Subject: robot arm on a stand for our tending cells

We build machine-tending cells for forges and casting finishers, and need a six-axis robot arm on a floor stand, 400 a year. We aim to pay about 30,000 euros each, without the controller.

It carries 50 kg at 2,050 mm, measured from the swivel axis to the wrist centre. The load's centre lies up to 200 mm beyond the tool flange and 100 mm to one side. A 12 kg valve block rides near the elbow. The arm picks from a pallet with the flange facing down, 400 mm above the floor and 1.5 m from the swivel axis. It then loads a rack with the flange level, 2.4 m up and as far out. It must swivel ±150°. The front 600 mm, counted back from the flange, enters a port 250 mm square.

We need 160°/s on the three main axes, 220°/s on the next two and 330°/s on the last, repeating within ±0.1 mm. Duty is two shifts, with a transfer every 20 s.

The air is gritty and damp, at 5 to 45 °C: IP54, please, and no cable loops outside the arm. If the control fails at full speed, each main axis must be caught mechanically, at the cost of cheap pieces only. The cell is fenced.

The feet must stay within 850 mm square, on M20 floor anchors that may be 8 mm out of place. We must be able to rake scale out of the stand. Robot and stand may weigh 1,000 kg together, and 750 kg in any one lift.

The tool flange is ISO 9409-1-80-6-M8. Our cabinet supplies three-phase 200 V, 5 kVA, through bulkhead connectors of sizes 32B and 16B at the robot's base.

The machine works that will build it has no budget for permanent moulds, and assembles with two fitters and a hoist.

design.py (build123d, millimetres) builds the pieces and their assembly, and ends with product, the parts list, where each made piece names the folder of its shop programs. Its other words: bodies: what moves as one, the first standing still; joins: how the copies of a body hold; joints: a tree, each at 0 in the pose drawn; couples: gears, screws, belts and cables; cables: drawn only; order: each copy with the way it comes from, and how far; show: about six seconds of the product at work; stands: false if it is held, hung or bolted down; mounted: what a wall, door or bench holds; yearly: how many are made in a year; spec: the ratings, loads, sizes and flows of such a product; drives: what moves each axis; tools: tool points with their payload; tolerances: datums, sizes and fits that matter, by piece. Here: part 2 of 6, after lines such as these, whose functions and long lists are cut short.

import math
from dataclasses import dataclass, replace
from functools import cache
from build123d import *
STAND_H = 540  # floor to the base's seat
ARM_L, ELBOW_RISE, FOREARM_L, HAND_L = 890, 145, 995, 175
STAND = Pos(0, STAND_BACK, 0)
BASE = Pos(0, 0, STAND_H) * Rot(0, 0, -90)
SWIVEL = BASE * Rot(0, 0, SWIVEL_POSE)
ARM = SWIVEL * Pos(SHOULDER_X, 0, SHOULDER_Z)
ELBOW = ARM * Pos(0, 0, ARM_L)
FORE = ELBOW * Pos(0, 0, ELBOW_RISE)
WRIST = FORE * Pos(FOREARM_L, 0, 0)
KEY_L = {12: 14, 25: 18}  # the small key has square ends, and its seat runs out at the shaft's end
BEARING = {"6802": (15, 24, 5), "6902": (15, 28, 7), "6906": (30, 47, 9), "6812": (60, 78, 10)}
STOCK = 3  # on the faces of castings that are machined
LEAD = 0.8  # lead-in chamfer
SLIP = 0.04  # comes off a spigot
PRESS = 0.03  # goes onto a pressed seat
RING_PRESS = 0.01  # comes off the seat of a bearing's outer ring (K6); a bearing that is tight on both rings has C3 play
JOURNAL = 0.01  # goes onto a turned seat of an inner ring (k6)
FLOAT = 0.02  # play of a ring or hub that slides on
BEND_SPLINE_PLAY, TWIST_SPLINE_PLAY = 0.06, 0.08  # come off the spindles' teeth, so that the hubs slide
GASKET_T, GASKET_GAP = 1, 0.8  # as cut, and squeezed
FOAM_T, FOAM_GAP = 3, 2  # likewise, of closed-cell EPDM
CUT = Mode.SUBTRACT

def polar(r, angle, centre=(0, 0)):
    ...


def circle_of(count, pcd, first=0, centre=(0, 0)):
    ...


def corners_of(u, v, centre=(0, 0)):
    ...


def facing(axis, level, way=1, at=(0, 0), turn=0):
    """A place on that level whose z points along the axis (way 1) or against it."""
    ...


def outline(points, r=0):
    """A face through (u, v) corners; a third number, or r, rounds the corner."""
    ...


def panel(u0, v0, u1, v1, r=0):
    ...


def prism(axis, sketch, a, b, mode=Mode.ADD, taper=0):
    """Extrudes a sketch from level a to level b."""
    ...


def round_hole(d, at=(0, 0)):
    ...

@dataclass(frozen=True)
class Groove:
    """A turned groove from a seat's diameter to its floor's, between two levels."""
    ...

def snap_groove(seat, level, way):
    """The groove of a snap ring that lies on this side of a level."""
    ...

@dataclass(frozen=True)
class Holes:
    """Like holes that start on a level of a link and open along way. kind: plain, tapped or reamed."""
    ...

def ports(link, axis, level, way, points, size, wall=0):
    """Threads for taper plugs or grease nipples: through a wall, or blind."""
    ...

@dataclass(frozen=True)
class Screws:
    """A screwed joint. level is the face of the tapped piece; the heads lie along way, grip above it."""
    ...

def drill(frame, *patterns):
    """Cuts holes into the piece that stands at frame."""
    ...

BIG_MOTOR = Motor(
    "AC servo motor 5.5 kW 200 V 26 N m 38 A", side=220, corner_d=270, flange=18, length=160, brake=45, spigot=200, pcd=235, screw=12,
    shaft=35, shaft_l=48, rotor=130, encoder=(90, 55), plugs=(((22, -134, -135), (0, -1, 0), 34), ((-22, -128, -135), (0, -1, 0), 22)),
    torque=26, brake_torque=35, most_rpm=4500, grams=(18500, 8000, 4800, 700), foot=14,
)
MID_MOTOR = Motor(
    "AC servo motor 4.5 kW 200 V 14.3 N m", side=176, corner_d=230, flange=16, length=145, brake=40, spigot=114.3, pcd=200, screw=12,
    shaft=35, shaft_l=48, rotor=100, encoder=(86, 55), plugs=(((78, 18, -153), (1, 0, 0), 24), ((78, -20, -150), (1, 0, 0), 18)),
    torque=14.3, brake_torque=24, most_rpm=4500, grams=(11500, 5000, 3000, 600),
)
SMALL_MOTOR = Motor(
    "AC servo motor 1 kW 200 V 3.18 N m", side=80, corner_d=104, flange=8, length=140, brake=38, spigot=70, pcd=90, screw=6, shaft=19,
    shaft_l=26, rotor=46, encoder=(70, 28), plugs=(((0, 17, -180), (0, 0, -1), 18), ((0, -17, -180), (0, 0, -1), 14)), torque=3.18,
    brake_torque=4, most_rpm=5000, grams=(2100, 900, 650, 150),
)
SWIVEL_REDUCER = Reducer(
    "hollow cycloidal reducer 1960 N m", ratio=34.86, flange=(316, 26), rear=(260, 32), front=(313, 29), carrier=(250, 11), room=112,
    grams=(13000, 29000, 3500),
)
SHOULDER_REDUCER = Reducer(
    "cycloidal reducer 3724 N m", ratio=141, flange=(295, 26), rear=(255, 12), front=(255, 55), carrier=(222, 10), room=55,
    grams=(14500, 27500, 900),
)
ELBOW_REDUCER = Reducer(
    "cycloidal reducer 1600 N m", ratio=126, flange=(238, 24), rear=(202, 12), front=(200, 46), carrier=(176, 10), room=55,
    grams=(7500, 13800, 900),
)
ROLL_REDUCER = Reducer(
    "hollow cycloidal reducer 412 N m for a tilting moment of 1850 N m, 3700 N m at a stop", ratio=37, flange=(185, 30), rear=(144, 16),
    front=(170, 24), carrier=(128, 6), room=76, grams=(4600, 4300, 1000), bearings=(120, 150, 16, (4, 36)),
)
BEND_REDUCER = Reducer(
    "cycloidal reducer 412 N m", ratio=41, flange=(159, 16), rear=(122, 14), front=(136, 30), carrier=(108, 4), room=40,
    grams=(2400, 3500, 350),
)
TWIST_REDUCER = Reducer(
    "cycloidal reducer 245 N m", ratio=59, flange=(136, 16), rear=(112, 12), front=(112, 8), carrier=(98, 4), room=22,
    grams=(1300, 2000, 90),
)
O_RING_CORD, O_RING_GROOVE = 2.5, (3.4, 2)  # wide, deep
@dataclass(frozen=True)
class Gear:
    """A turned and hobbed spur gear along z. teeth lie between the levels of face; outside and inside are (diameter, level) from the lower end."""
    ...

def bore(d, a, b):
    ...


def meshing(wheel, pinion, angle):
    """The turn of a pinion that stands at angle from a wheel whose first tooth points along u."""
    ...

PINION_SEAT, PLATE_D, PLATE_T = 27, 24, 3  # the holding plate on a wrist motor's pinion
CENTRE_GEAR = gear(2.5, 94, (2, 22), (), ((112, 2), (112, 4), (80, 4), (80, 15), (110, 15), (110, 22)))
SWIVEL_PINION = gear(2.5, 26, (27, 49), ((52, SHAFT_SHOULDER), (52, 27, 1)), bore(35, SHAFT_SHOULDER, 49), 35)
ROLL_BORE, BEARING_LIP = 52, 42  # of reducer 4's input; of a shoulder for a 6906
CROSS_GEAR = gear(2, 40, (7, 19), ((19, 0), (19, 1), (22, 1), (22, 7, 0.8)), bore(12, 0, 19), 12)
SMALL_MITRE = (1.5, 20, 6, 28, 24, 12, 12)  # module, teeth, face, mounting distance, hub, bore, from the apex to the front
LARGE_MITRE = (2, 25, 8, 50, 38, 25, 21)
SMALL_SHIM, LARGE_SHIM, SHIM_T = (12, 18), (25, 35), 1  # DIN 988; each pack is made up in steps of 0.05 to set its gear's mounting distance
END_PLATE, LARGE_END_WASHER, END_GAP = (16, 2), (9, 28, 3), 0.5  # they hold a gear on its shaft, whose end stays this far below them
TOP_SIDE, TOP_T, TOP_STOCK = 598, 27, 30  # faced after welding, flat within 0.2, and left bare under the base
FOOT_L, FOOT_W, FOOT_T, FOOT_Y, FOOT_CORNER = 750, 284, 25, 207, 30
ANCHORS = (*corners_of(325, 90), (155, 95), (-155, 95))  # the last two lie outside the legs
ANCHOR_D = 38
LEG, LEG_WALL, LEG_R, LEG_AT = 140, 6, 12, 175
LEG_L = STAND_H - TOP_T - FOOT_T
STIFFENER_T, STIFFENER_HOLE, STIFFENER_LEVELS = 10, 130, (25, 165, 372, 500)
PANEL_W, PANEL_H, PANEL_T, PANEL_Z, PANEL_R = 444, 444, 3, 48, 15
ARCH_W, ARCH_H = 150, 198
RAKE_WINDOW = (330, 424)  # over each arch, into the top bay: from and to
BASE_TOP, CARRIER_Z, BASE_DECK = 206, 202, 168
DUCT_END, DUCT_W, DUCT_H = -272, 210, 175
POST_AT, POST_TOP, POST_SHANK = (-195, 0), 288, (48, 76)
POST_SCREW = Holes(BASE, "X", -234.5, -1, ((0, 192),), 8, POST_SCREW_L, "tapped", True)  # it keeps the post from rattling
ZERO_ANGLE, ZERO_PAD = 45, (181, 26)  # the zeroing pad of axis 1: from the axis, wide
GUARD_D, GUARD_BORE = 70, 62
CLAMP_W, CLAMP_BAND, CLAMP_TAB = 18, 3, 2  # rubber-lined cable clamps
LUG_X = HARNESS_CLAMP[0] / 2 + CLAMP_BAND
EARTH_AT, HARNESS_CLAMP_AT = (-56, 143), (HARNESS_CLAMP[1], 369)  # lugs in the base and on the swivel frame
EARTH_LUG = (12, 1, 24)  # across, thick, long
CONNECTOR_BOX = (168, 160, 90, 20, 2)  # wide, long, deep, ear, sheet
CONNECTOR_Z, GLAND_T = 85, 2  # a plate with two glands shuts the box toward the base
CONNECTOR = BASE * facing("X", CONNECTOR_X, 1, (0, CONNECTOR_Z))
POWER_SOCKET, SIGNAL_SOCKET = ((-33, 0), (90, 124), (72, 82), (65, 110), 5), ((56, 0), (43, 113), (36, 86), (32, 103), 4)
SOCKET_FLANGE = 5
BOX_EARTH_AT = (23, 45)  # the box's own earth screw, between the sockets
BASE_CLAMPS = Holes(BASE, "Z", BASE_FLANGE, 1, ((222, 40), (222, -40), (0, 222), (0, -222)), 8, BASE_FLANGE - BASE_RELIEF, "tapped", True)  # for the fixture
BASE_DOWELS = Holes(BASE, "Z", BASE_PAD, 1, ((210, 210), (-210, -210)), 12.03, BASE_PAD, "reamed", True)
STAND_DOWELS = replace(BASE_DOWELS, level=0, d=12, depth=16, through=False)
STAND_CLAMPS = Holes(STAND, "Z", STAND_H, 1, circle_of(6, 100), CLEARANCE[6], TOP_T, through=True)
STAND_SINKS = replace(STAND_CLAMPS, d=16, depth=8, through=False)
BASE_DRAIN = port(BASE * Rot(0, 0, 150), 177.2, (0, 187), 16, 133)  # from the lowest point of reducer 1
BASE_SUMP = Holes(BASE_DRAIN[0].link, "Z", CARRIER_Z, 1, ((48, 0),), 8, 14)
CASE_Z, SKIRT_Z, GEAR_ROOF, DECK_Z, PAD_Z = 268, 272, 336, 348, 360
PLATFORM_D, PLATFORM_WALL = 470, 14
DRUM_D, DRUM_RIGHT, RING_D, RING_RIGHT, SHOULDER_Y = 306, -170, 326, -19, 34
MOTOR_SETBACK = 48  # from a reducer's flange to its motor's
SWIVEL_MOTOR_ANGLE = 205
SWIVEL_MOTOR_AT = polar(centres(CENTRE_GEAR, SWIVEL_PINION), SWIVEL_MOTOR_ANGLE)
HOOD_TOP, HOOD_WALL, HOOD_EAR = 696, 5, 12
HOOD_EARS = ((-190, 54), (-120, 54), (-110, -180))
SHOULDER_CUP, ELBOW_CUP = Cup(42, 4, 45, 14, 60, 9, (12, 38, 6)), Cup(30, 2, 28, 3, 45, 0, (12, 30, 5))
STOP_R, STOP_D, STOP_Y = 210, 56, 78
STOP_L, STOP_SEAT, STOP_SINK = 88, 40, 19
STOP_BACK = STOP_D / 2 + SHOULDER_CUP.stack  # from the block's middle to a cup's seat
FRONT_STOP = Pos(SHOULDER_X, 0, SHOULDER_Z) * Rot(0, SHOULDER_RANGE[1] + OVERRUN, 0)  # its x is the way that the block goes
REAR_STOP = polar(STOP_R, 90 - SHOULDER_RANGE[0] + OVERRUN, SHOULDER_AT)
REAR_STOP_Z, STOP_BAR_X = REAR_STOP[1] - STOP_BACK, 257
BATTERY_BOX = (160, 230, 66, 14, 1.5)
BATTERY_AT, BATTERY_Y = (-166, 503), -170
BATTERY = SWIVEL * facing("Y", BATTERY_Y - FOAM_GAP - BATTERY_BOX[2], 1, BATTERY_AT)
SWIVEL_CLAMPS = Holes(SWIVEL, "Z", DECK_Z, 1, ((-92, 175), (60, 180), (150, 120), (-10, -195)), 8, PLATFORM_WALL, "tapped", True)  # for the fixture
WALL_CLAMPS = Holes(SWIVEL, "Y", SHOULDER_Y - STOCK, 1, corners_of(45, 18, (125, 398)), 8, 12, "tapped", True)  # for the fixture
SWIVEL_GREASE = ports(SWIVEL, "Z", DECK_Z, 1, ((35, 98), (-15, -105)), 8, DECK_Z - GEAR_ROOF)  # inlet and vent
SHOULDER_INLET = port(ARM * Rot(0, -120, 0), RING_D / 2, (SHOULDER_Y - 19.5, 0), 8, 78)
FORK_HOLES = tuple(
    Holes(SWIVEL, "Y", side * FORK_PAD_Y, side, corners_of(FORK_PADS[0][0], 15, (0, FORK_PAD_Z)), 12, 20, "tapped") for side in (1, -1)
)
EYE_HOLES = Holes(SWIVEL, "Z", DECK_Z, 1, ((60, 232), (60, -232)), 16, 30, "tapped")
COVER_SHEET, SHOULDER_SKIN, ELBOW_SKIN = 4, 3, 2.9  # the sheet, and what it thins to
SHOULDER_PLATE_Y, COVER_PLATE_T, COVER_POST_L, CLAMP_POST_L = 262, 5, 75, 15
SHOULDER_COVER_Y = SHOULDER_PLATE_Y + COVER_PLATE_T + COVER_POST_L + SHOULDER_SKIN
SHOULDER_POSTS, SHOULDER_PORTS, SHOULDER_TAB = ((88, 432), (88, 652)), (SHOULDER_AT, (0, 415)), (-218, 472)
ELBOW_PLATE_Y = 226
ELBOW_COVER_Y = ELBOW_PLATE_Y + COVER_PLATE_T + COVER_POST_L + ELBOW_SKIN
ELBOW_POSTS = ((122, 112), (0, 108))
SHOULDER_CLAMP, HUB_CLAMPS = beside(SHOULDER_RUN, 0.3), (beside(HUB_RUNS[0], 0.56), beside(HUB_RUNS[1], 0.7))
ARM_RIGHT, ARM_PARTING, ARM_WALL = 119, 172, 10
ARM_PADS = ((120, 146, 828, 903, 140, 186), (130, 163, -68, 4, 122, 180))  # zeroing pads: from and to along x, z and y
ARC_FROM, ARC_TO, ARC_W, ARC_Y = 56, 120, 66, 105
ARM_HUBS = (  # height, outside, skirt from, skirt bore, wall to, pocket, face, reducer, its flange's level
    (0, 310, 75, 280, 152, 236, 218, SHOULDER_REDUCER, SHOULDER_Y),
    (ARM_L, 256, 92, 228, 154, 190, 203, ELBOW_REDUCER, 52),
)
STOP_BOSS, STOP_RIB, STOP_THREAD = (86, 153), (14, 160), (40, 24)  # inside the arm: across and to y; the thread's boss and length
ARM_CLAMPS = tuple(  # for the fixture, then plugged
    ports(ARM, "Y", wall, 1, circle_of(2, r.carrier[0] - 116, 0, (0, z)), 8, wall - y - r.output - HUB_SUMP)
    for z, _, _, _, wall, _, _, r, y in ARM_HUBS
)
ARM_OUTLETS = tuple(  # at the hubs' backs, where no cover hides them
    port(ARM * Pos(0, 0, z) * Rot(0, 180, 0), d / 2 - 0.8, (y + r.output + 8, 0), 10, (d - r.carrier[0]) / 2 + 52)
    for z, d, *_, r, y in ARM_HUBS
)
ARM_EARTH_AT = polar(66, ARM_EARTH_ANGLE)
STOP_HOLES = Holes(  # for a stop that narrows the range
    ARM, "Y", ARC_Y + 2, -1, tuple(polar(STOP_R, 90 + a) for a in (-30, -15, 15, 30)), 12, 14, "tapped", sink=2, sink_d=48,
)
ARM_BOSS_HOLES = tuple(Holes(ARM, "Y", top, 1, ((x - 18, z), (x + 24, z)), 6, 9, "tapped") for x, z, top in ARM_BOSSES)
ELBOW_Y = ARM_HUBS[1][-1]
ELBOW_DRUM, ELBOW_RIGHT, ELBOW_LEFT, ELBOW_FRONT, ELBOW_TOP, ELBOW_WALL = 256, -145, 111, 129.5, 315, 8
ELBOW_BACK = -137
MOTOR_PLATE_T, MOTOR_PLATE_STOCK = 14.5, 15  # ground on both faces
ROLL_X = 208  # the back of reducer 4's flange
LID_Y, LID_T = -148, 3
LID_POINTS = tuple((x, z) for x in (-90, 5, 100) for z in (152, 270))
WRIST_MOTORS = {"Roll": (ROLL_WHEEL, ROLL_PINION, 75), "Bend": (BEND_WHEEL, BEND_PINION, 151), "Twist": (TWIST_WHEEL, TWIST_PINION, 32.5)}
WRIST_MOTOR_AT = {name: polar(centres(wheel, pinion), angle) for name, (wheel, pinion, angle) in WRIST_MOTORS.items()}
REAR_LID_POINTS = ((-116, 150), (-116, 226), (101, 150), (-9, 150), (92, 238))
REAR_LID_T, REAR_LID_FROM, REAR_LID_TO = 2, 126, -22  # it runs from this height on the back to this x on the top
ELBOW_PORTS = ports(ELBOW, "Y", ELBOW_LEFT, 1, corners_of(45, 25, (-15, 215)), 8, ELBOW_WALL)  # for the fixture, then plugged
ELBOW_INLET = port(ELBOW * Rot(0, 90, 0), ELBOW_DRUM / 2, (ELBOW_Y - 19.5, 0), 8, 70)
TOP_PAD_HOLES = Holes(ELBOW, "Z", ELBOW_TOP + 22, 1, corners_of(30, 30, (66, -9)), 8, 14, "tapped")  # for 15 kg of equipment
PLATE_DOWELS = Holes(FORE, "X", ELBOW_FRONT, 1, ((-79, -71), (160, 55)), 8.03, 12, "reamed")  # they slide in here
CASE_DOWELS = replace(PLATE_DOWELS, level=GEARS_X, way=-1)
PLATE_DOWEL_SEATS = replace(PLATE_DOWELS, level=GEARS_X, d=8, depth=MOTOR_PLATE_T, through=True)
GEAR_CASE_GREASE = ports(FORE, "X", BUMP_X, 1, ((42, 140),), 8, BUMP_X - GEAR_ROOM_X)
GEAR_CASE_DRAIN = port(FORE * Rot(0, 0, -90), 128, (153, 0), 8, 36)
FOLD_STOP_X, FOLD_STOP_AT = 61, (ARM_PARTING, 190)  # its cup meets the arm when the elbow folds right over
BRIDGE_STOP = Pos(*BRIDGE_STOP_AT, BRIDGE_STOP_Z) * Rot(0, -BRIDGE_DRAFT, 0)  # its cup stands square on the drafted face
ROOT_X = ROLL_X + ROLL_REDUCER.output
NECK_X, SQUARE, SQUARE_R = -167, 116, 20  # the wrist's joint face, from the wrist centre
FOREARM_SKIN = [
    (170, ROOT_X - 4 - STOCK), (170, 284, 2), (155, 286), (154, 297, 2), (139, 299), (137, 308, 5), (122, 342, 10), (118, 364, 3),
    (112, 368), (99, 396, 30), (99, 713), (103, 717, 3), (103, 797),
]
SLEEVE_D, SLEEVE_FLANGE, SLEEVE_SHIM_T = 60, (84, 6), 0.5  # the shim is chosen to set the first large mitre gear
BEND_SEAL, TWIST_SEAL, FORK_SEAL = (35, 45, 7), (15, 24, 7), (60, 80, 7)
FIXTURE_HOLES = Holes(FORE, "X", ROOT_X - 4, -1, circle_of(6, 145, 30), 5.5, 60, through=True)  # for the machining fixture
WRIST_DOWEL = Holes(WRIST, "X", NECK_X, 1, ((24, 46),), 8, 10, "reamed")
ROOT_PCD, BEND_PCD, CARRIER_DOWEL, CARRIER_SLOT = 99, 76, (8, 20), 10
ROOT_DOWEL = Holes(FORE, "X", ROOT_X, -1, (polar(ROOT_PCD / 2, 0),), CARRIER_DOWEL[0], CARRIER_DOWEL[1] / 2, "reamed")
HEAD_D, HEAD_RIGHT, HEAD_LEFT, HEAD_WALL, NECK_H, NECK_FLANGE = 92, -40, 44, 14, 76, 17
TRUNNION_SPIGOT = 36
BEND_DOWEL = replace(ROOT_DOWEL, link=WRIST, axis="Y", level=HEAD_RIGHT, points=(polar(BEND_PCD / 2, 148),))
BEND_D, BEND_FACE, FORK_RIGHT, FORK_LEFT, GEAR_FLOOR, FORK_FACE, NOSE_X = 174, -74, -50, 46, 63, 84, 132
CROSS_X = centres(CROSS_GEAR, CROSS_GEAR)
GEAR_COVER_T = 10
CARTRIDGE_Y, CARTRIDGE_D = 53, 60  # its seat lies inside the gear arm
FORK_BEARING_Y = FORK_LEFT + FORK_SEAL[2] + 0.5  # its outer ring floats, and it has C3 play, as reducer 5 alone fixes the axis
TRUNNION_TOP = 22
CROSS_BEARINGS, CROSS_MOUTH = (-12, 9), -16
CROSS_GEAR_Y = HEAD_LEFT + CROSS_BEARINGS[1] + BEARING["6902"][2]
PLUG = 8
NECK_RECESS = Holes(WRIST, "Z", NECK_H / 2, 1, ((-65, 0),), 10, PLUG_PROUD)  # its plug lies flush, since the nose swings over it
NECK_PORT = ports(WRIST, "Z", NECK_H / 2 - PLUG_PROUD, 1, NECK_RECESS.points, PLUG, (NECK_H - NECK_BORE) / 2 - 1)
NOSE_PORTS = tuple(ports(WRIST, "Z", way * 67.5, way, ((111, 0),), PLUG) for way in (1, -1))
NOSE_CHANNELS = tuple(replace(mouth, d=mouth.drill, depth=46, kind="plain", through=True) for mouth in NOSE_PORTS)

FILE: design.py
GEAR_COVER_PORTS = ports(WRIST, "Y", FORK_FACE + GASKET_GAP + GEAR_COVER_T, 1, ((-25, 0), (CROSS_X + 25, 0)), PLUG, GEAR_COVER_T)

# Two spindles, one in the other, carry the wheels at the elbow, and two like ones the mitre gears in the wrist; their levels count from the
# mitre gears' apex. Splined tubes float between them, so the forearm's length and its growth don't reach any mesh
SPINDLE_X = 127  # level 0 at the elbow
SMALL_SEAT, LARGE_SEAT = (SMALL_MITRE[6] + END_GAP, SMALL_MITRE[3] + SHIM_T), (30, LARGE_MITRE[3])
SMALL_KEY, LARGE_KEY = SMALL_SEAT[0] + KEY_L[12] / 2, LARGE_SEAT[1] - 0.5 - KEY_L[25] / 2
BEND_BEARINGS, TWIST_BEARING, NEEDLE_AT, NEEDLE = (54, 144), 191, 52, (15, 21, 12)
NEEDLE_SEAT = NEEDLE[1] - 2 * RING_PRESS  # N6, for a drawn cup
BEND_SHOULDER = BEND_BEARINGS[1] + BEARING["6906"][2]
BEND_SPLINE, TWIST_SPLINE, SPLINE_FLOAT, RUN_OUT = (190, 208), (229, 247), 1, 8
BEND_LAND, TWIST_LAND = BEND_SPLINE[0] - RUN_OUT, TWIST_SPLINE[0] - RUN_OUT  # the ground seats for seal and hub end here
TWIST_JOURNAL_END = TWIST_BEARING + 8
SMALL_END = ((11, SMALL_SEAT[0]), (12 - FLOAT, SMALL_SEAT[0] + 0.5), (12 - FLOAT, SMALL_SEAT[1]), (14.4, SMALL_SEAT[1]))
BEND_SPINDLE = Gear(
    0.8, 40, BEND_SPLINE,
    (
        (24, LARGE_SEAT[0]), (25 + PRESS, LARGE_SEAT[0] + 0.5), (25 + PRESS, LARGE_SEAT[1]), (29, LARGE_SEAT[1]),
        (30 + JOURNAL, LARGE_SEAT[1] + 0.5), (30 + JOURNAL, BEND_SHOULDER), (BEND_SEAL[0] - SLIP, BEND_SHOULDER),
        (BEND_SEAL[0] - SLIP, BEND_LAND - 1.5), (33.6, BEND_LAND), (33.6, BEND_SPLINE[1] - 1.5), (30.6, BEND_SPLINE[1]),
    ),
    (
        *bore(16, LARGE_SEAT[0], 0)[:2], (16, NEEDLE_AT), (NEEDLE_SEAT, NEEDLE_AT), (NEEDLE_SEAT, 65.7), (22, 66),
        (22, TWIST_BEARING), (24 - RING_PRESS, TWIST_BEARING), *bore(24 - RING_PRESS, 0, BEND_SPLINE[1])[2:],
    ),
    grooves=(
        snap_groove(30, BEND_BEARINGS[0], -1), Groove(33.6, 29.5, BEND_LAND, BEND_SPLINE[0]),
        snap_groove(24, TWIST_BEARING + BEARING["6802"][2], 1),
    ),
    play=BEND_SPLINE_PLAY,
)
TWIST_SPINDLE = Gear(
    0.8, 16, TWIST_SPLINE,
    (
        *SMALL_END, (NEEDLE[0], SMALL_SEAT[1] + 0.5), (NEEDLE[0], 66), (18, 67.5), (18, TWIST_BEARING - 0.5), (17, TWIST_BEARING),
        (15 + JOURNAL, TWIST_BEARING), (15 + JOURNAL, TWIST_JOURNAL_END), (TWIST_SEAL[0] - SLIP, TWIST_JOURNAL_END + 0.5),
        (TWIST_SEAL[0] - SLIP, TWIST_LAND - 1), (14.4, TWIST_LAND), (14.4, TWIST_SPLINE[1] - 1.5), (11.4, TWIST_SPLINE[1]),
    ),
    (), grooves=(snap_groove(15, TWIST_BEARING + BEARING["6802"][2], 1), Groove(14.4, 10.5, TWIST_LAND, TWIST_SPLINE[0])),
    play=TWIST_SPLINE_PLAY,
)
PILOT_L, SOCKET_PLAY, HUB_NECK = 10, 0.1, 18  # the neck runs on past the spindle and stays soft, to keep the weld from the case


@dataclass(frozen=True)
class Shaft:
    """A drawn tube with a hardened hub welded to each end; levels count as the spindle's do. A hub is broached right through, and its
    mouth is centred and sealed on the spindle's ground seat."""

    d: float
    wall: float
    spindle: Gear
    hub: float
    mouth: float
    bore: float
    socket: float
    cord: float  # of its O-ring
    groove: tuple  # wide, deep

    @property
    def start(self):
        return self.spindle.face[0] - RUN_OUT - PILOT_L

    @property
    def teeth(self):
        return self.start + PILOT_L + SPLINE_FLOAT, self.spindle.face[1] + HUB_NECK

    @property
    def long(self):
        return FOREARM_L - SPINDLE_X - 2 * self.teeth[1]

    @property
    def ring_at(self):
        return self.start + 3 + self.groove[0] / 2

    @property
    def turned(self):
        """The hub's outside, inside and groove."""
        (a, b), end, (wide, deep) = self.teeth, self.teeth[1] + self.socket, self.groove
        socket = ((self.d + SOCKET_PLAY, b), (self.d + SOCKET_PLAY, end - 0.3), (self.d + SOCKET_PLAY + 0.6, end))
        return (
            ((self.hub - 1, self.start), (self.hub, self.start + 0.5), (self.hub, end - 0.3), (self.hub - 0.6, end)),
            (*bore(self.mouth, self.start, a)[:2], (self.mouth, a), (self.bore + 1, a), (self.bore, a + 0.5), (self.bore, b), *socket),
            (Groove(self.mouth, self.mouth + 2 * deep, self.ring_at - wide / 2, self.ring_at + wide / 2),),
        )


# Each hub is packed with lithium grease with MoS2, NLGI 2, which the O-ring keeps in on one side and the tube's narrower bore on the other;
# the pack is renewed whenever the wrist comes off. The tubes are straightened after welding, and whirl above 10,000 rpm
BEND_SHAFT = Shaft(40, 5, BEND_SPINDLE, hub=46, mouth=BEND_SEAL[0], bore=30.5, socket=18, cord=2, groove=(2.7, 1.55))
TWIST_SHAFT = Shaft(18, 3.5, TWIST_SPINDLE, hub=23, mouth=TWIST_SEAL[0], bore=11.6, socket=14, cord=1.5, groove=(2.1, 1.15))
CROSS_END = CROSS_GEAR_Y + CROSS_GEAR.face[1] - END_GAP
CROSS_KEYS = (SMALL_KEY, CROSS_END - KEY_L[12] / 2)
FLANGE_D, FLANGE_T, FLANGE_PCD = 110, 15, 80
FLANGE_FRONT = (100, 10)  # the standard's outside, and how long it is

# Turned pieces, as (diameter, level) from the lower end: outside, inside
GUARD_TUBE = (
    (
        (GUARD_D - 1.5, -26), (GUARD_D + 3 * PRESS, -24), (GUARD_D + 3 * PRESS, 0), (78, 0), (78, 6), (GUARD_D, 6), (GUARD_D, 152),
        (GUARD_D - 3, 156),
    ),
    ((GUARD_BORE + 3, -26), (GUARD_BORE, -24.5), (GUARD_BORE, 154.5), (GUARD_BORE + 3, 156)),
)
POST_H = POST_TOP - BASE_TOP
POST_NECK, POST_SLEEVE = 32, (31, 40, 25)
STOP_POST = (
    (
        (POST_SHANK[0] - 1.5, -POST_SHANK[1]), (POST_SHANK[0] - SLIP, 2 - POST_SHANK[1]), (POST_SHANK[0] - SLIP, 0), (54, 0), (54, 5),
        (42, 12), (36, POST_H - POST_SLEEVE[2] - 1), (POST_NECK, POST_H - POST_SLEEVE[2] - 1), (POST_NECK, POST_H - 1),
        (POST_NECK - 2, POST_H),
    ),
    (),
)
POST_PULLER = Holes(BASE, "Z", POST_TOP, 1, (POST_AT,), 10, 13, "tapped")
STOP_BLOCK = (  # its seat and its screw together bear 235 kN at the cup
    ((STOP_D - 1.5, 0), (STOP_D - SLIP, 0.8), (STOP_D - SLIP, STOP_L - 3), (STOP_D - 6, STOP_L)),
    ((17.5, 0), (17.5, STOP_L - STOP_SINK), (26, STOP_L - STOP_SINK), (26, STOP_L)),
)
SLEEVE_FROM, SLEEVE_JOINT = 48, SLEEVE_SHIM_T - NECK_X  # it counts as the spindles do
SLEEVE_END, SLEEVE_SEAL, SLEEVE_RING = SLEEVE_JOINT + SLEEVE_FLANGE[1], BEND_SHOULDER + 2, 155
BEARING_SLEEVE = (
    (
        (53, SLEEVE_FROM), (55, SLEEVE_FROM + 1), (55, 144), (SLEEVE_D - SLIP, 146.5), (SLEEVE_D - SLIP, SLEEVE_JOINT),
        (SLEEVE_FLANGE[0] - SLIP, SLEEVE_JOINT), (SLEEVE_FLANGE[0] - SLIP, SLEEVE_END - LEAD), (SLEEVE_FLANGE[0] - 2 * LEAD, SLEEVE_END),
    ),
    (
        *bore(47 + FLOAT, SLEEVE_FROM, 0)[:2], (47 + FLOAT, BEND_SHOULDER), (BEARING_LIP, BEND_SHOULDER), (BEARING_LIP, SLEEVE_SEAL),
        (BEND_SEAL[1], SLEEVE_SEAL), (BEND_SEAL[1], SLEEVE_SEAL + 8), (52, SLEEVE_SEAL + 11), *bore(52, 0, SLEEVE_END)[2:],
    ),
    (
        snap_groove(47, BEND_BEARINGS[0], -1),
        Groove(SLEEVE_D, SLEEVE_D - 2 * O_RING_GROOVE[1], SLEEVE_RING - O_RING_GROOVE[0] / 2, SLEEVE_RING + O_RING_GROOVE[0] / 2),
    ),
)
SPACER_L = BEND_BEARINGS[1] - BEND_BEARINGS[0] - BEARING["6906"][2]
BEARING_SPACER = (((35, 0), (35, SPACER_L)), bore(30.1, 0, SPACER_L))
CROSS_SPIGOT = ((TRUNNION_SPIGOT - 1.5, CROSS_MOUTH), (TRUNNION_SPIGOT - SLIP, CROSS_MOUTH + LEAD))
CROSS_BORE = (
    (29, CROSS_MOUTH), (28 - RING_PRESS, CROSS_MOUTH + 0.5), (28 - RING_PRESS, CROSS_GEAR_Y - HEAD_LEFT), (24, CROSS_GEAR_Y - HEAD_LEFT),
)
CROSS_GROOVE = snap_groove(28, CROSS_BEARINGS[0], -1)
TRUNNION_COLLAR = FORK_BEARING_Y + BEARING["6812"][2] - HEAD_LEFT
TRUNNION = (
    (
        *CROSS_SPIGOT, (TRUNNION_SPIGOT - SLIP, 0), (58.5, 0), (60 + JOURNAL, 1.5), (60 + JOURNAL, TRUNNION_COLLAR), (64, TRUNNION_COLLAR),
        (64, TRUNNION_TOP),
    ),
    (*CROSS_BORE, (24, TRUNNION_TOP)),
    (CROSS_GROOVE,),
)
CARTRIDGE = (
    (*CROSS_SPIGOT, (TRUNNION_SPIGOT - SLIP, CARTRIDGE_Y - HEAD_LEFT), (CARTRIDGE_D, CARTRIDGE_Y - HEAD_LEFT), (CARTRIDGE_D, GEAR_FLOOR - HEAD_LEFT)),
    (*CROSS_BORE, (24, GEAR_FLOOR - HEAD_LEFT)),
    (CROSS_GROOVE,),
)
CROSS_SHAFT = (
    (
        *SMALL_END, (15 + JOURNAL, SMALL_SEAT[1] + 0.5), (15 + JOURNAL, 39), (18.5, 39), (18.5, 53), (15 + JOURNAL, 53),
        (15 + JOURNAL, CROSS_GEAR_Y - 1), (14.4, CROSS_GEAR_Y - END_GAP), (12 - FLOAT, CROSS_GEAR_Y - END_GAP), (12 - FLOAT, CROSS_END - 0.5),
        (11, CROSS_END),
    ),
    (),
)
BEND_COVER = (
    ((159, 0), (159, 5), (157, 6), (134, 6), (134, 12), (120, 25), (116, 26)),
    ((123.1, 0), (122.1, 0.5), (122.1, 15), (108, 15), (108, 20), (0, 20)),
)
TOOL_FLANGE = (  # ISO 9409-1-80-6-M8
    (
        (FLANGE_D - 2, -3), (FLANGE_D, -2), (FLANGE_D, FLANGE_T - FLANGE_FRONT[1]), (FLANGE_FRONT[0], FLANGE_T - FLANGE_FRONT[1]),
        (FLANGE_FRONT[0], FLANGE_T - 0.5), (FLANGE_FRONT[0] - 1, FLANGE_T),
    ),
    ((99, -3), (98, -2.5), (98, 0), (30, 0), (30, FLANGE_T - 6), (50, FLANGE_T - 6), (50, FLANGE_T - 0.8), (51.6, FLANGE_T)),
)
TOOL_HOLES = Holes(WRIST, "X", HAND_L, 1, circle_of(6, FLANGE_PCD), 8, FLANGE_T, "tapped", True)
TOOL_PIN = Holes(WRIST, "X", HAND_L, 1, (polar(FLANGE_PCD / 2, 90),), 8, 9, "reamed")


def zero_hole(link, axis, level, at):
    return Holes(link, axis, level, 1 if level > 0 else -1, (at,), 6, 6, "reamed")


# Zeroing, in the pose as drawn. On each axis a gauge bridges a hole on either side of the joint, and on axis 6 the tool's pin hole is the
# second. The offsets are recorded at calibration
ZERO_HOLES = {
    "base": (zero_hole(BASE * Rot(0, 0, ZERO_ANGLE), "X", ZERO_PAD[0] - 0.5, (0, 192)),),
    "swivel frame": (
        zero_hole(BASE * Rot(0, 0, ZERO_ANGLE), "X", PLATFORM_D / 2 - 0.4, (0, 290)),
        zero_hole(ARM, "X", 165, (6, -35)),
    ),
    "lower arm": (zero_hole(ARM, "X", ARM_PADS[1][1], (ARM_PARTING, -35)), zero_hole(ARM, "X", ARM_PADS[0][1], (ARM_PARTING, ARM_L))),
    "elbow housing": (zero_hole(ELBOW, "X", ELBOW_DRUM / 2, (25, 0)),),
    "gear case": (zero_hole(FORE, "Y", -95.3, (200, 0)),),
    "forearm": (zero_hole(FORE, "Y", -FOREARM_SKIN[0][0] / 2, (ROOT_X + 6, 0)),),
    "wrist body": (zero_hole(WRIST, "Z", 45.8, (0, 0)),),
    "wrist housing": (zero_hole(WRIST, "Z", BEND_D / 2, (0, -62)), zero_hole(WRIST, "Z", 67.5, (124, 0))),
}

# ---------------------------------------------------------------- backup board
BOARD, BOARD_T, BOARD_R, BOARD_POSTS, STANDOFF_L = (110, 70), 1.6, 3, corners_of(50, 30), 8
CELL_AT, CELL_HOLES, CELL_HOLE = (-2, -13), ((2.75, 6), (49.23, -6)), 2.64  # the rivets of an AA holder, from its plus pin
BOARD_PLUGS, PLUG_H = ((-22, 0), (-42, 18), (-42, 6), (-42, -6), (-42, -18)), 10  # J1 from the base, J2 to J5 to the encoders

# ---------------------------------------------------------------- where units and turned pieces stand
REDUCER_AT = {
    "Swivel": SWIVEL * facing("Z", CASE_Z, -1),
    "Shoulder": ARM * facing("Y", SHOULDER_Y),
    "Elbow": ELBOW * facing("Y", ELBOW_Y),
    "Roll": FORE * facing("X", ROLL_X),
    "Bend": WRIST * facing("Y", BEND_FACE - BEND_REDUCER.flange[1], turn=180),
    "Twist": WRIST * facing("X", NOSE_X, turn=-4.5),
}
REDUCERS = {
    "Swivel": SWIVEL_REDUCER, "Shoulder": SHOULDER_REDUCER, "Elbow": ELBOW_REDUCER, "Roll": ROLL_REDUCER, "Bend": BEND_REDUCER,
    "Twist": TWIST_REDUCER,
}
MOTORS = {"Swivel": MID_MOTOR, "Shoulder": BIG_MOTOR, "Elbow": MID_MOTOR, "Roll": SMALL_MOTOR, "Bend": SMALL_MOTOR, "Twist": SMALL_MOTOR}
MOTOR_AT = {
    "Swivel": SWIVEL * facing("Z", PAD_Z, -1, SWIVEL_MOTOR_AT),
    "Shoulder": ARM * facing("Y", SHOULDER_Y - MOTOR_SETBACK, turn=180),
    "Elbow": ELBOW * facing("Y", ELBOW_Y - MOTOR_SETBACK, turn=90),
    **{name: FORE * facing("X", ELBOW_FRONT, 1, at) for name, at in WRIST_MOTOR_AT.items()},
}
ROTOR_AT = {
    "Swivel": SWIVEL * facing("Z", PAD_Z, -1, SWIVEL_MOTOR_AT, meshing(CENTRE_GEAR, SWIVEL_PINION, SWIVEL_MOTOR_ANGLE)),
    "Shoulder": ARM * facing("Y", SHOULDER_Y - MOTOR_SETBACK),
    "Elbow": ELBOW * facing("Y", ELBOW_Y - MOTOR_SETBACK),
    **{name: FORE * facing("X", ELBOW_FRONT, 1, at, meshing(*WRIST_MOTORS[name])) for name, at in WRIST_MOTOR_AT.items()},
}
SLEEVE_TOP, ROLL_SLEEVE_X = 314, 190  # the faces of the hollow reducers' input sleeves
CENTRE_GEAR_AT = SWIVEL * facing("Z", SLEEVE_TOP - 4)
ROLL_WHEEL_AT = FORE * facing("X", ROLL_SLEEVE_X - 21)
CROSS_AT = (WRIST * facing("Y", 0, turn=189), WRIST * facing("Y", 0, 1, (CROSS_X, 0), 4.5))
TRUNNION_AT = tuple(WRIST * facing("Y", HEAD_LEFT, 1, (x, 0)) for x in (0, CROSS_X))
SPINDLE_AT = (FORE * facing("X", SPINDLE_X), WRIST * facing("X", 0, -1))

BEND_APEX, TWIST_APEX = BEND_REDUCER.flange[1] - BEND_FACE, CROSS_X - NOSE_X  # of the mitre gears on these reducers' inputs
INPUT_KEYS = {"Bend": BEND_APEX - LARGE_KEY, "Twist": TWIST_APEX + SMALL_KEY}
SHAFT_ENDS = (  # of the twist spindles, the cross shafts, the twist reducer's input, and the cross shafts again
    *(shaft * facing("Z", SMALL_SEAT[0], -1) for shaft in (*SPINDLE_AT, *CROSS_AT, REDUCER_AT["Twist"] * Pos(0, 0, TWIST_APEX))),
    *(shaft * facing("Z", CROSS_END) for shaft in CROSS_AT),
)
BEND_COVER_AT = WRIST * facing("Y", BEND_FACE - BEND_REDUCER.flange[1], -1)
FLANGE_AT = WRIST * facing("X", HAND_L - FLANGE_T)
BEND_COVER_PORT = ports(BEND_COVER_AT, "Z", BEND_COVER[0][-1][1], 1, ((0, 0),), PLUG, 6)
LID_AT = ELBOW * facing("Y", LID_Y - GASKET_GAP, -1)
LID_MIDDLE = (5, 211)
CLAMP_SEATS = (
    SWIVEL * facing("Y", SHOULDER_PLATE_Y + COVER_PLATE_T, 1, *SHOULDER_CLAMP),
    *(ARM * facing("Y", hub[4], 1, *clamp) for hub, clamp in zip(ARM_HUBS, HUB_CLAMPS)),
)
CLAMPS_AT = (*(seat * Pos(0, 0, CLAMP_POST_L) for seat in CLAMP_SEATS[:2]), CLAMP_SEATS[2])
BOARD_AT = (BATTERY * Pos(0, 0, STANDOFF_L), ELBOW * facing("Y", LID_Y - GASKET_GAP - LID_T + STANDOFF_L, 1, LID_MIDDLE))

# ---------------------------------------------------------------- screwed joints; cap screws are class 12.9
# The base bolts are drawn to 250 N m only, which the threads of the S235 top plate bear. Screws that go into aluminium or bear on it are
# drawn to 2.5 (M4), 5 (M5), 9 (M6), 22 (M8), 42 (M10) and 70 N m (M12), which leaves 250 MPa at most under a head; those that carry an
# axis have two diameters of thread. The carrier screws of axes 4 and 5 go in with thread lock, and each of these joints has a dowel too:
#   axis 4  12 x M10 at 42 N m clamp with 252 kN; the face lifts at 4,200 N m of tilt, and slips at 1,870 N m against a peak of 660
#   axis 5  10 x M8, whose heads bear on steel, at 30 N m clamp with 188 kN; the face slips at 1,070 N m against a peak of 671
BASE_WASHER, WRIST_WASHER = (21, 37, 3), (10.5, 20, 2)
CASE_BOLTS = tuple(polar(107, angle) for angle in (104, 122, 199, 240, 275, 335))
CUPS = {  # each crush cup, and where it stands
    "Front": (SHOULDER_CUP, SWIVEL * FRONT_STOP, "X", STOP_BACK, -1, ((STOP_Y, STOP_R),)),
    "Rear": (SHOULDER_CUP, SWIVEL, "Z", REAR_STOP_Z, 1, ((REAR_STOP[0], STOP_Y),)),
    "Bridge": (ELBOW_CUP, FORE * BRIDGE_STOP, "Z", 0, -1, ((0, 0),)),
    "Fold": (ELBOW_CUP, ELBOW, "X", FOLD_STOP_X, -1, (FOLD_STOP_AT,)),
}
SCREWS = {
    "Base bolt": Screws(20, 50, BASE, "Z", 0, 1, (*corners_of(190, 160), *corners_of(160, 215)), 27, 20),  # all inside the legs
    "Connector box screw, thread lock": Screws(
        6, 20, BASE, "X", DUCT_END, -1, corners_of(96, 50, (0, CONNECTOR_Z)), GLAND_T + FOAM_GAP + CONNECTOR_BOX[4],
    ),
    **{
        name: Screws(size, length, CONNECTOR, "Z", CONNECTOR_BOX[4], -1, corners_of(u / 2, v / 2, at), CONNECTOR_BOX[4] + SOCKET_FLANGE)
        for name, length, (at, _, _, (u, v), size) in (
            ("Power socket screw, thread lock", 16, POWER_SOCKET), ("Socket screw, thread lock", 12, SIGNAL_SOCKET),
        )
    },
    "Harness clamp screw, thread lock": Screws(6, 12, SWIVEL, "X", LUG_X, -1, (HARNESS_CLAMP_AT,), CLAMP_TAB),
    "Box earth screw, serrated head": Screws(6, 12, CONNECTOR, "Z", CONNECTOR_BOX[4], -1, (BOX_EARTH_AT,), CONNECTOR_BOX[4]),
    "Earth screw, serrated head": Screws(6, 10, BASE, "X", LUG_X, -1, (EARTH_AT,), EARTH_LUG[1]),
    "Arm earth screw, serrated head": Screws(6, 10, ARM, "Y", ARM_HUBS[0][4], 1, (ARM_EARTH_AT,), EARTH_LUG[1]),
    "Swivel carrier screw": Screws(16, 55, BASE, "Z", CARRIER_Z, -1, circle_of(12, 200, 15), 31, 4),
    "Swivel case screw": Screws(12, 60, SWIVEL, "Z", CASE_Z, -1, circle_of(16, 290, SWIVEL_MOTOR_ANGLE + 11.25), 42, 14),
    "Centre gear screw": Screws(6, 20, SWIVEL, "Z", SLEEVE_TOP, 1, circle_of(6, 97), 11),
    "Swivel motor screw": Screws(12, 35, SWIVEL, "Z", PAD_Z, 1, circle_of(4, MID_MOTOR.pcd, 45, SWIVEL_MOTOR_AT), MID_MOTOR.flange),
    "Swivel pinion screw, thread lock": Screws(8, 20, ROTOR_AT["Swivel"], "Z", MID_MOTOR.shaft_l, 1, ((0, 0),), 1 + PLATE_T, button=True),
    "Hood screw": Screws(6, 25, SWIVEL, "Z", PAD_Z, 1, HOOD_EARS, HOOD_EAR),
    "Battery box screw, thread lock": Screws(
        5, 12, SWIVEL, "Y", BATTERY_Y, -1, corners_of(88, 85, BATTERY_AT), FOAM_GAP + BATTERY_BOX[4], button=True,
    ),
    "Shoulder case screw": Screws(12, 45, ARM, "Y", SHOULDER_Y, 1, circle_of(24, 275, 7.5), SHOULDER_REDUCER.flange[1]),
    "Shoulder motor screw": Screws(12, 35, ARM, "Y", SHOULDER_Y - MOTOR_SETBACK, -1, circle_of(4, BIG_MOTOR.pcd, 45), BIG_MOTOR.flange),
    "Shoulder input screw": Screws(8, 60, ARM, "Y", SHOULDER_Y, 1, ((0, 0),), 44),
    "Shoulder carrier screw": Screws(16, 50, ARM, "Y", SHOULDER_Y + SHOULDER_REDUCER.output, 1, circle_of(12, 180, 15), 25, 3),
    "Stop block screw": Screws(16, 90, ARM, "Y", ARC_Y + STOP_SEAT, -1, ((0, STOP_R),), STOP_L - STOP_SINK),
    **{
        f"{end} cup screw, thread lock": Screws(6, cup.screw, *seat, cup.high - cup.sink, cup.sink, button=cup is ELBOW_CUP)
        for end, (cup, *seat) in CUPS.items()
    },
    "Shoulder plate screw, thread lock": Screws(8, 20, SWIVEL, "Z", DECK_Z, 1, ((-88, 232), (-35, 232), (18, 232)), COVER_PLATE_T),
    "Shoulder clamp screw, thread lock": Screws(5, 10, CLAMPS_AT[0], "Z", 0, 1, ((0, 0),), CLAMP_TAB),
    "Hub clamp screw, thread lock": Screws(5, 10, CLAMPS_AT[1], "Z", 0, 1, ((0, 0),), CLAMP_TAB),
    "Shoulder cover screw": Screws(5, 12, SWIVEL, "Y", SHOULDER_COVER_Y - SHOULDER_SKIN, 1, SHOULDER_POSTS, SHOULDER_SKIN, button=True),
    "Elbow case screw": Screws(10, 45, ELBOW, "Y", ELBOW_Y, 1, circle_of(16, 220, 11.25), ELBOW_REDUCER.flange[1]),
    "Elbow motor screw": Screws(12, 35, ELBOW, "Y", ELBOW_Y - MOTOR_SETBACK, -1, circle_of(4, MID_MOTOR.pcd, 45), MID_MOTOR.flange),
    "Elbow input screw": Screws(8, 60, ELBOW, "Y", ELBOW_Y, 1, ((0, 0),), 44),
    "Elbow carrier screw": Screws(12, 40, ELBOW, "Y", ELBOW_Y + ELBOW_REDUCER.output, 1, circle_of(12, 140, 15), 20, 3),
    "Motor cover screw": Screws(6, 20, ELBOW, "Y", LID_Y, -1, ((0, -131), (102, 88), (-102, 88)), 8),
    "Lid screw, thread lock": Screws(5, 12, ELBOW, "Y", LID_Y, -1, LID_POINTS, GASKET_GAP + LID_T, button=True),
    "Rear lid screw, thread lock": Screws(5, 10, ELBOW, "X", ELBOW_BACK, -1, REAR_LID_POINTS, REAR_LID_T, button=True),
    "Rear lid top screw, thread lock": Screws(5, 10, ELBOW, "Z", ELBOW_TOP, 1, ((-31, -40), (-31, 84)), REAR_LID_T, button=True),
    "Elbow clamp screw, thread lock": Screws(5, 10, ARM, "Y", ARM_HUBS[1][4], 1, HUB_CLAMPS[1][:1], CLAMP_TAB),
    "Elbow plate screw, thread lock": Screws(6, 16, ELBOW, "Y", ELBOW_PLATE_Y, 1, corners_of(14, 15, (103, 190)), COVER_PLATE_T),
    "Elbow cover screw": Screws(5, 12, ELBOW, "Y", ELBOW_COVER_Y - ELBOW_SKIN, 1, ELBOW_POSTS, ELBOW_SKIN, button=True),
    "Motor plate screw": Screws(8, 30, FORE, "X", ELBOW_FRONT, 1, ((-130, -20), (-130, 55), (-92, 115), (-50, 155)), MOTOR_PLATE_T),
    "Gear case screw": Screws(8, 45, FORE, "X", ELBOW_FRONT, 1, CASE_BOLTS, MOTOR_PLATE_T + 12, STOCK),
    "Bridge screw": Screws(10, 65, FORE, "X", ELBOW_FRONT, 1, ((125, 35), (125, 152)), MOTOR_PLATE_T + 34, 14),
    "Wrist motor screw": Screws(
        6, 20, FORE, "X", ELBOW_FRONT, -1, tuple(p for at in WRIST_MOTOR_AT.values() for p in circle_of(4, SMALL_MOTOR.pcd, 45, at)),
        SMALL_MOTOR.flange,
    ),
    "Wrist pinion screw, thread lock": Screws(
        6, 16, FORE, "X", ELBOW_FRONT + SMALL_MOTOR.shaft_l, 1, tuple(WRIST_MOTOR_AT.values()), 1 + PLATE_T,
    ),
    "Roll case screw": Screws(8, 30, FORE, "X", ROLL_X, -1, circle_of(12, 166, 15), 15, 10),
    "Roll carrier screw": Screws(10, 80, FORE, "X", ROOT_X, -1, circle_of(12, ROOT_PCD, 15), 59, 17),
    "Roll wheel screw": Screws(5, 25, FORE, "X", ROLL_SLEEVE_X, -1, circle_of(6, 62), 15, 7),
    "Wrist screw": Screws(10, 40, WRIST, "X", NECK_X, 1, corners_of(43, 43), NECK_FLANGE + WRIST_WASHER[2]),
    "Sleeve screw": Screws(5, 20, WRIST, "X", NECK_X, -1, circle_of(4, 72), SLEEVE_SHIM_T + SLEEVE_FLANGE[1]),
    "Bend mitre screw, thread lock": Screws(
        8, 20, REDUCER_AT["Bend"], "Z", BEND_APEX - LARGE_MITRE[6] - END_GAP, 1, ((0, 0),), END_GAP + LARGE_END_WASHER[2], button=True,
    ),
    "Bend carrier screw": Screws(8, 70, WRIST, "Y", HEAD_RIGHT, -1, tuple(polar(BEND_PCD / 2, 27 * (k - 4.5)) for k in range(10)), 54, 11),
    "Bend case screw": Screws(6, 35, WRIST, "Y", BEND_FACE, -1, circle_of(12, 148, 15), BEND_REDUCER.flange[1] + 6),
    "Trunnion screw": Screws(5, 25, WRIST, "Y", HEAD_LEFT, 1, circle_of(5, 46, 180)[1:], 13, TRUNNION_TOP - 13),
    "Cartridge screw": Screws(5, 16, WRIST, "Y", CARTRIDGE_Y, 1, circle_of(5, 46, 180, (CROSS_X, 0))[1:], 4.5, 5.5),
    "Gear cover screw": Screws(
        4, 14, WRIST, "Y", FORK_FACE, 1,
        (
            *((x, z) for x in (0, 40, 80) for z in (50, -50)), *(polar(50.2, a) for a in (150, 210)),
            *(polar(50.2, a, (CROSS_X, 0)) for a in (45, -45)),
        ),
        4.5 + GASKET_GAP, 5.5,
    ),
    "Twist case screw": Screws(6, 30, WRIST, "X", NOSE_X, 1, circle_of(8, 124, 22.5), TWIST_REDUCER.flange[1]),
    "Flange screw, thread lock": Screws(8, 20, WRIST, "X", HAND_L - FLANGE_T, 1, circle_of(6, FLANGE_PCD, 90)[1:], 6, 10),
    "Swivel board screw": Screws(3, 6, BOARD_AT[0], "Z", 0, 1, BOARD_POSTS, BOARD_T),
    "Elbow board screw": Screws(3, 6, BOARD_AT[1], "Z", 0, 1, BOARD_POSTS, BOARD_T),
}
S = SCREWS
CUP_SCREWS = {end: S[f"{end} cup screw, thread lock"] for end in CUPS}
END_SCREW = Screws(4, 10, Location(), "Z", 0, 1, ((0, 0),), END_GAP + END_PLATE[1], button=True)


def end_thread(level, way=-1, link=Location()):
    """The tapped hole in a shaft's end."""
    return replace(END_SCREW, link=link, level=level, way=way).tapped()


# The holes of each machined piece
HOLES = {
    "top plate": (S["Base bolt"].tapped(TOP_T), STAND_DOWELS, STAND_CLAMPS, STAND_SINKS),
    "base": (
        BASE_CLAMPS, S["Base bolt"].clear(BASE_WASHER[2]), BASE_DOWELS, S["Swivel carrier screw"].clear(), BASE_SUMP,
        S["Connector box screw, thread lock"].tapped(), S["Earth screw, serrated head"].tapped(), *reversed(BASE_DRAIN), POST_SCREW,
        *ZERO_HOLES["base"],
    ),
    "connector box": (
        S["Connector box screw, thread lock"].clear(),
        *(S[n].clear() for n in ("Power socket screw, thread lock", "Socket screw, thread lock", "Box earth screw, serrated head")),
    ),
    "swivel frame": (
        SWIVEL_CLAMPS, WALL_CLAMPS, SWIVEL_GREASE, CUP_SCREWS["Front"].tapped(), CUP_SCREWS["Rear"].tapped(),
        replace(S["Swivel motor screw"].tapped(PAD_Z - GEAR_ROOF), points=S["Swivel motor screw"].points[:1]),  # over the gears, with sealant
        replace(S["Swivel motor screw"].tapped(), points=S["Swivel motor screw"].points[1:]),
        *(
            S[n].tapped()
            for n in (
                "Swivel case screw", "Hood screw", "Shoulder case screw", "Shoulder motor screw", "Shoulder plate screw, thread lock",
                "Harness clamp screw, thread lock",
            )
        ),
        EYE_HOLES, *FORK_HOLES, *reversed(SHOULDER_INLET), *ZERO_HOLES["swivel frame"],
    ),
    "hood": (S["Hood screw"].clear(), S["Battery box screw, thread lock"].tapped()),
    "lower arm": (
        *ARM_CLAMPS, S["Shoulder carrier screw"].clear(), S["Elbow carrier screw"].clear(), S["Stop block screw"].tapped(STOP_THREAD[1]),
        STOP_HOLES, *ARM_BOSS_HOLES, replace(S["Elbow clamp screw, thread lock"].tapped(), level=ARM_HUBS[0][4], points=HUB_CLAMPS[0][:1]),
        S["Elbow clamp screw, thread lock"].tapped(), S["Arm earth screw, serrated head"].tapped(),
        *(holes for outlet in ARM_OUTLETS for holes in reversed(outlet)), *ZERO_HOLES["lower arm"],
    ),
    "elbow housing": (
        ELBOW_PORTS, S["Rear lid screw, thread lock"].tapped(ELBOW_WALL), S["Rear lid top screw, thread lock"].tapped(ELBOW_WALL),
        CUP_SCREWS["Fold"].tapped(), TOP_PAD_HOLES, PLATE_DOWELS,
        *(
            S[n].tapped()
            for n in (
                "Elbow case screw", "Elbow motor screw", "Motor cover screw", "Lid screw, thread lock", "Elbow plate screw, thread lock",
                "Motor plate screw", "Gear case screw", "Bridge screw",
            )
        ),
        *reversed(ELBOW_INLET), *ZERO_HOLES["elbow housing"],
    ),
    "motor cover": (S["Motor cover screw"].clear(),),
    "motor plate": (
        S["Motor plate screw"].clear(),
        *(replace(S[n].clear(S[n].grip - MOTOR_PLATE_T), sink=0) for n in ("Gear case screw", "Bridge screw")),
        S["Wrist motor screw"].tapped(MOTOR_PLATE_T), PLATE_DOWEL_SEATS,
    ),
    "gear case": (
        S["Gear case screw"].clear(), S["Bridge screw"].clear(), S["Roll case screw"].clear(), CASE_DOWELS, GEAR_CASE_GREASE,
        *reversed(GEAR_CASE_DRAIN), CUP_SCREWS["Bridge"].tapped(), *ZERO_HOLES["gear case"],
    ),
    "forearm": (FIXTURE_HOLES, S["Roll carrier screw"].tapped(), ROOT_DOWEL, S["Wrist screw"].tapped(), WRIST_DOWEL, *ZERO_HOLES["forearm"]),
    "wrist body": (
        S["Wrist screw"].clear(WRIST_WASHER[2]), replace(WRIST_DOWEL, way=-1), S["Sleeve screw"].tapped(), S["Bend carrier screw"].tapped(),
        BEND_DOWEL, S["Trunnion screw"].tapped(HEAD_WALL), NECK_RECESS, NECK_PORT, *ZERO_HOLES["wrist body"],
    ),
    "wrist housing": (
        replace(S["Bend case screw"].tapped(FORK_RIGHT - BEND_FACE), points=S["Bend case screw"].points[2:-2]),
        replace(S["Bend case screw"].tapped(), points=S["Bend case screw"].points[:2] + S["Bend case screw"].points[-2:]),  # blind, in front of the nose
        *(S[n].tapped() for n in ("Cartridge screw", "Gear cover screw", "Twist case screw")),
        *NOSE_CHANNELS, *NOSE_PORTS, *ZERO_HOLES["wrist housing"],
    ),
    "tool flange": (S["Flange screw, thread lock"].clear(), TOOL_HOLES, TOOL_PIN),
}


CARRIER_DOWELS = {"Roll": ROOT_DOWEL, "Bend": BEND_DOWEL}
REDUCER_HOLES = {  # in the case, the carrier and the input
    "Swivel": ((S["Swivel case screw"].clear(),), (S["Swivel carrier screw"].tapped(),), (S["Centre gear screw"].tapped(),)),
    "Shoulder": ((S["Shoulder case screw"].clear(),), (S["Shoulder carrier screw"].tapped(),), (S["Shoulder input screw"].clear(),)),
    "Elbow": ((S["Elbow case screw"].clear(),), (S["Elbow carrier screw"].tapped(),), (S["Elbow input screw"].clear(),)),
    "Roll": ((S["Roll case screw"].tapped(),), (S["Roll carrier screw"].clear(),), (S["Roll wheel screw"].tapped(),)),
    "Bend": (
        (S["Bend case screw"].clear(6),), (S["Bend carrier screw"].clear(),), (S["Bend mitre screw, thread lock"].tapped(),),
    ),
    "Twist": ((S["Twist case screw"].clear(),), (S["Flange screw, thread lock"].tapped(),), (end_thread(0, 1, SHAFT_ENDS[4]),)),
}


# ================================================================ pedestal
def plate(sketch, thickness, *holes):
    """A flat piece on z = 0, less the sketches of its holes."""
    with BuildPart() as part:
        prism("Z", sketch, 0, thickness)
        for hole in holes:
            prism("Z", hole, 0, thickness, CUT)
    return part.part


def make_top_plate():
    with BuildPart() as part:
        prism("Z", outline(corners_of(TOP_SIDE / 2, TOP_SIDE / 2), 14), 0, TOP_T)
        drill(STAND * Pos(0, 0, STAND_H - TOP_T), *HOLES["top plate"])
    return part.part


def make_foot_plate():
    x, y, c = FOOT_L / 2, FOOT_W / 2, FOOT_CORNER
    edge = outline([(x, c - y), (x, y - c), (x - c, y), (c - x, y), (-x, y - c), (-x, c - y), (c - x, -y), (x - c, -y)], 4)
    return plate(edge, FOOT_T, *(round_hole(ANCHOR_D, at) for at in ANCHORS))


def make_leg():
    with BuildPart() as part:
        prism("Z", outline(corners_of(LEG / 2, LEG / 2), LEG_R), 0, LEG_L)
        prism("Z", outline(corners_of(LEG / 2 - LEG_WALL, LEG / 2 - LEG_WALL), LEG_R - LEG_WALL), 0, LEG_L, CUT)
    return part.part


def make_stiffener():
    half, reach = LEG_AT - LEG / 2, LEG_AT + LEG / 2 - LEG_R
    arm = [(reach, -half), (reach, half), (half, half, LEG_R - 2)]
    cross = [(*polar(math.hypot(*p[:2]), math.degrees(math.atan2(p[1], p[0])) + 90 * k), *p[2:]) for k in range(4) for p in arm]
    return plate(outline(cross), STIFFENER_T, round_hole(STIFFENER_HOLE))


def make_plain_panel():
    return plate(panel(-PANEL_W / 2, 0, PANEL_W / 2, PANEL_H, PANEL_R), PANEL_T)


def make_arched_panel():
    x, a = PANEL_W / 2, ARCH_W / 2
    return plate(
        outline([(-x, 0), (-a, 0, 8), (-a, ARCH_H, a), (a, ARCH_H, a), (a, 0, 8), (x, 0), (x, PANEL_H), (-x, PANEL_H)], PANEL_R), PANEL_T,
        panel(-a, RAKE_WINDOW[0], a, RAKE_WINDOW[1], PANEL_R),
    )
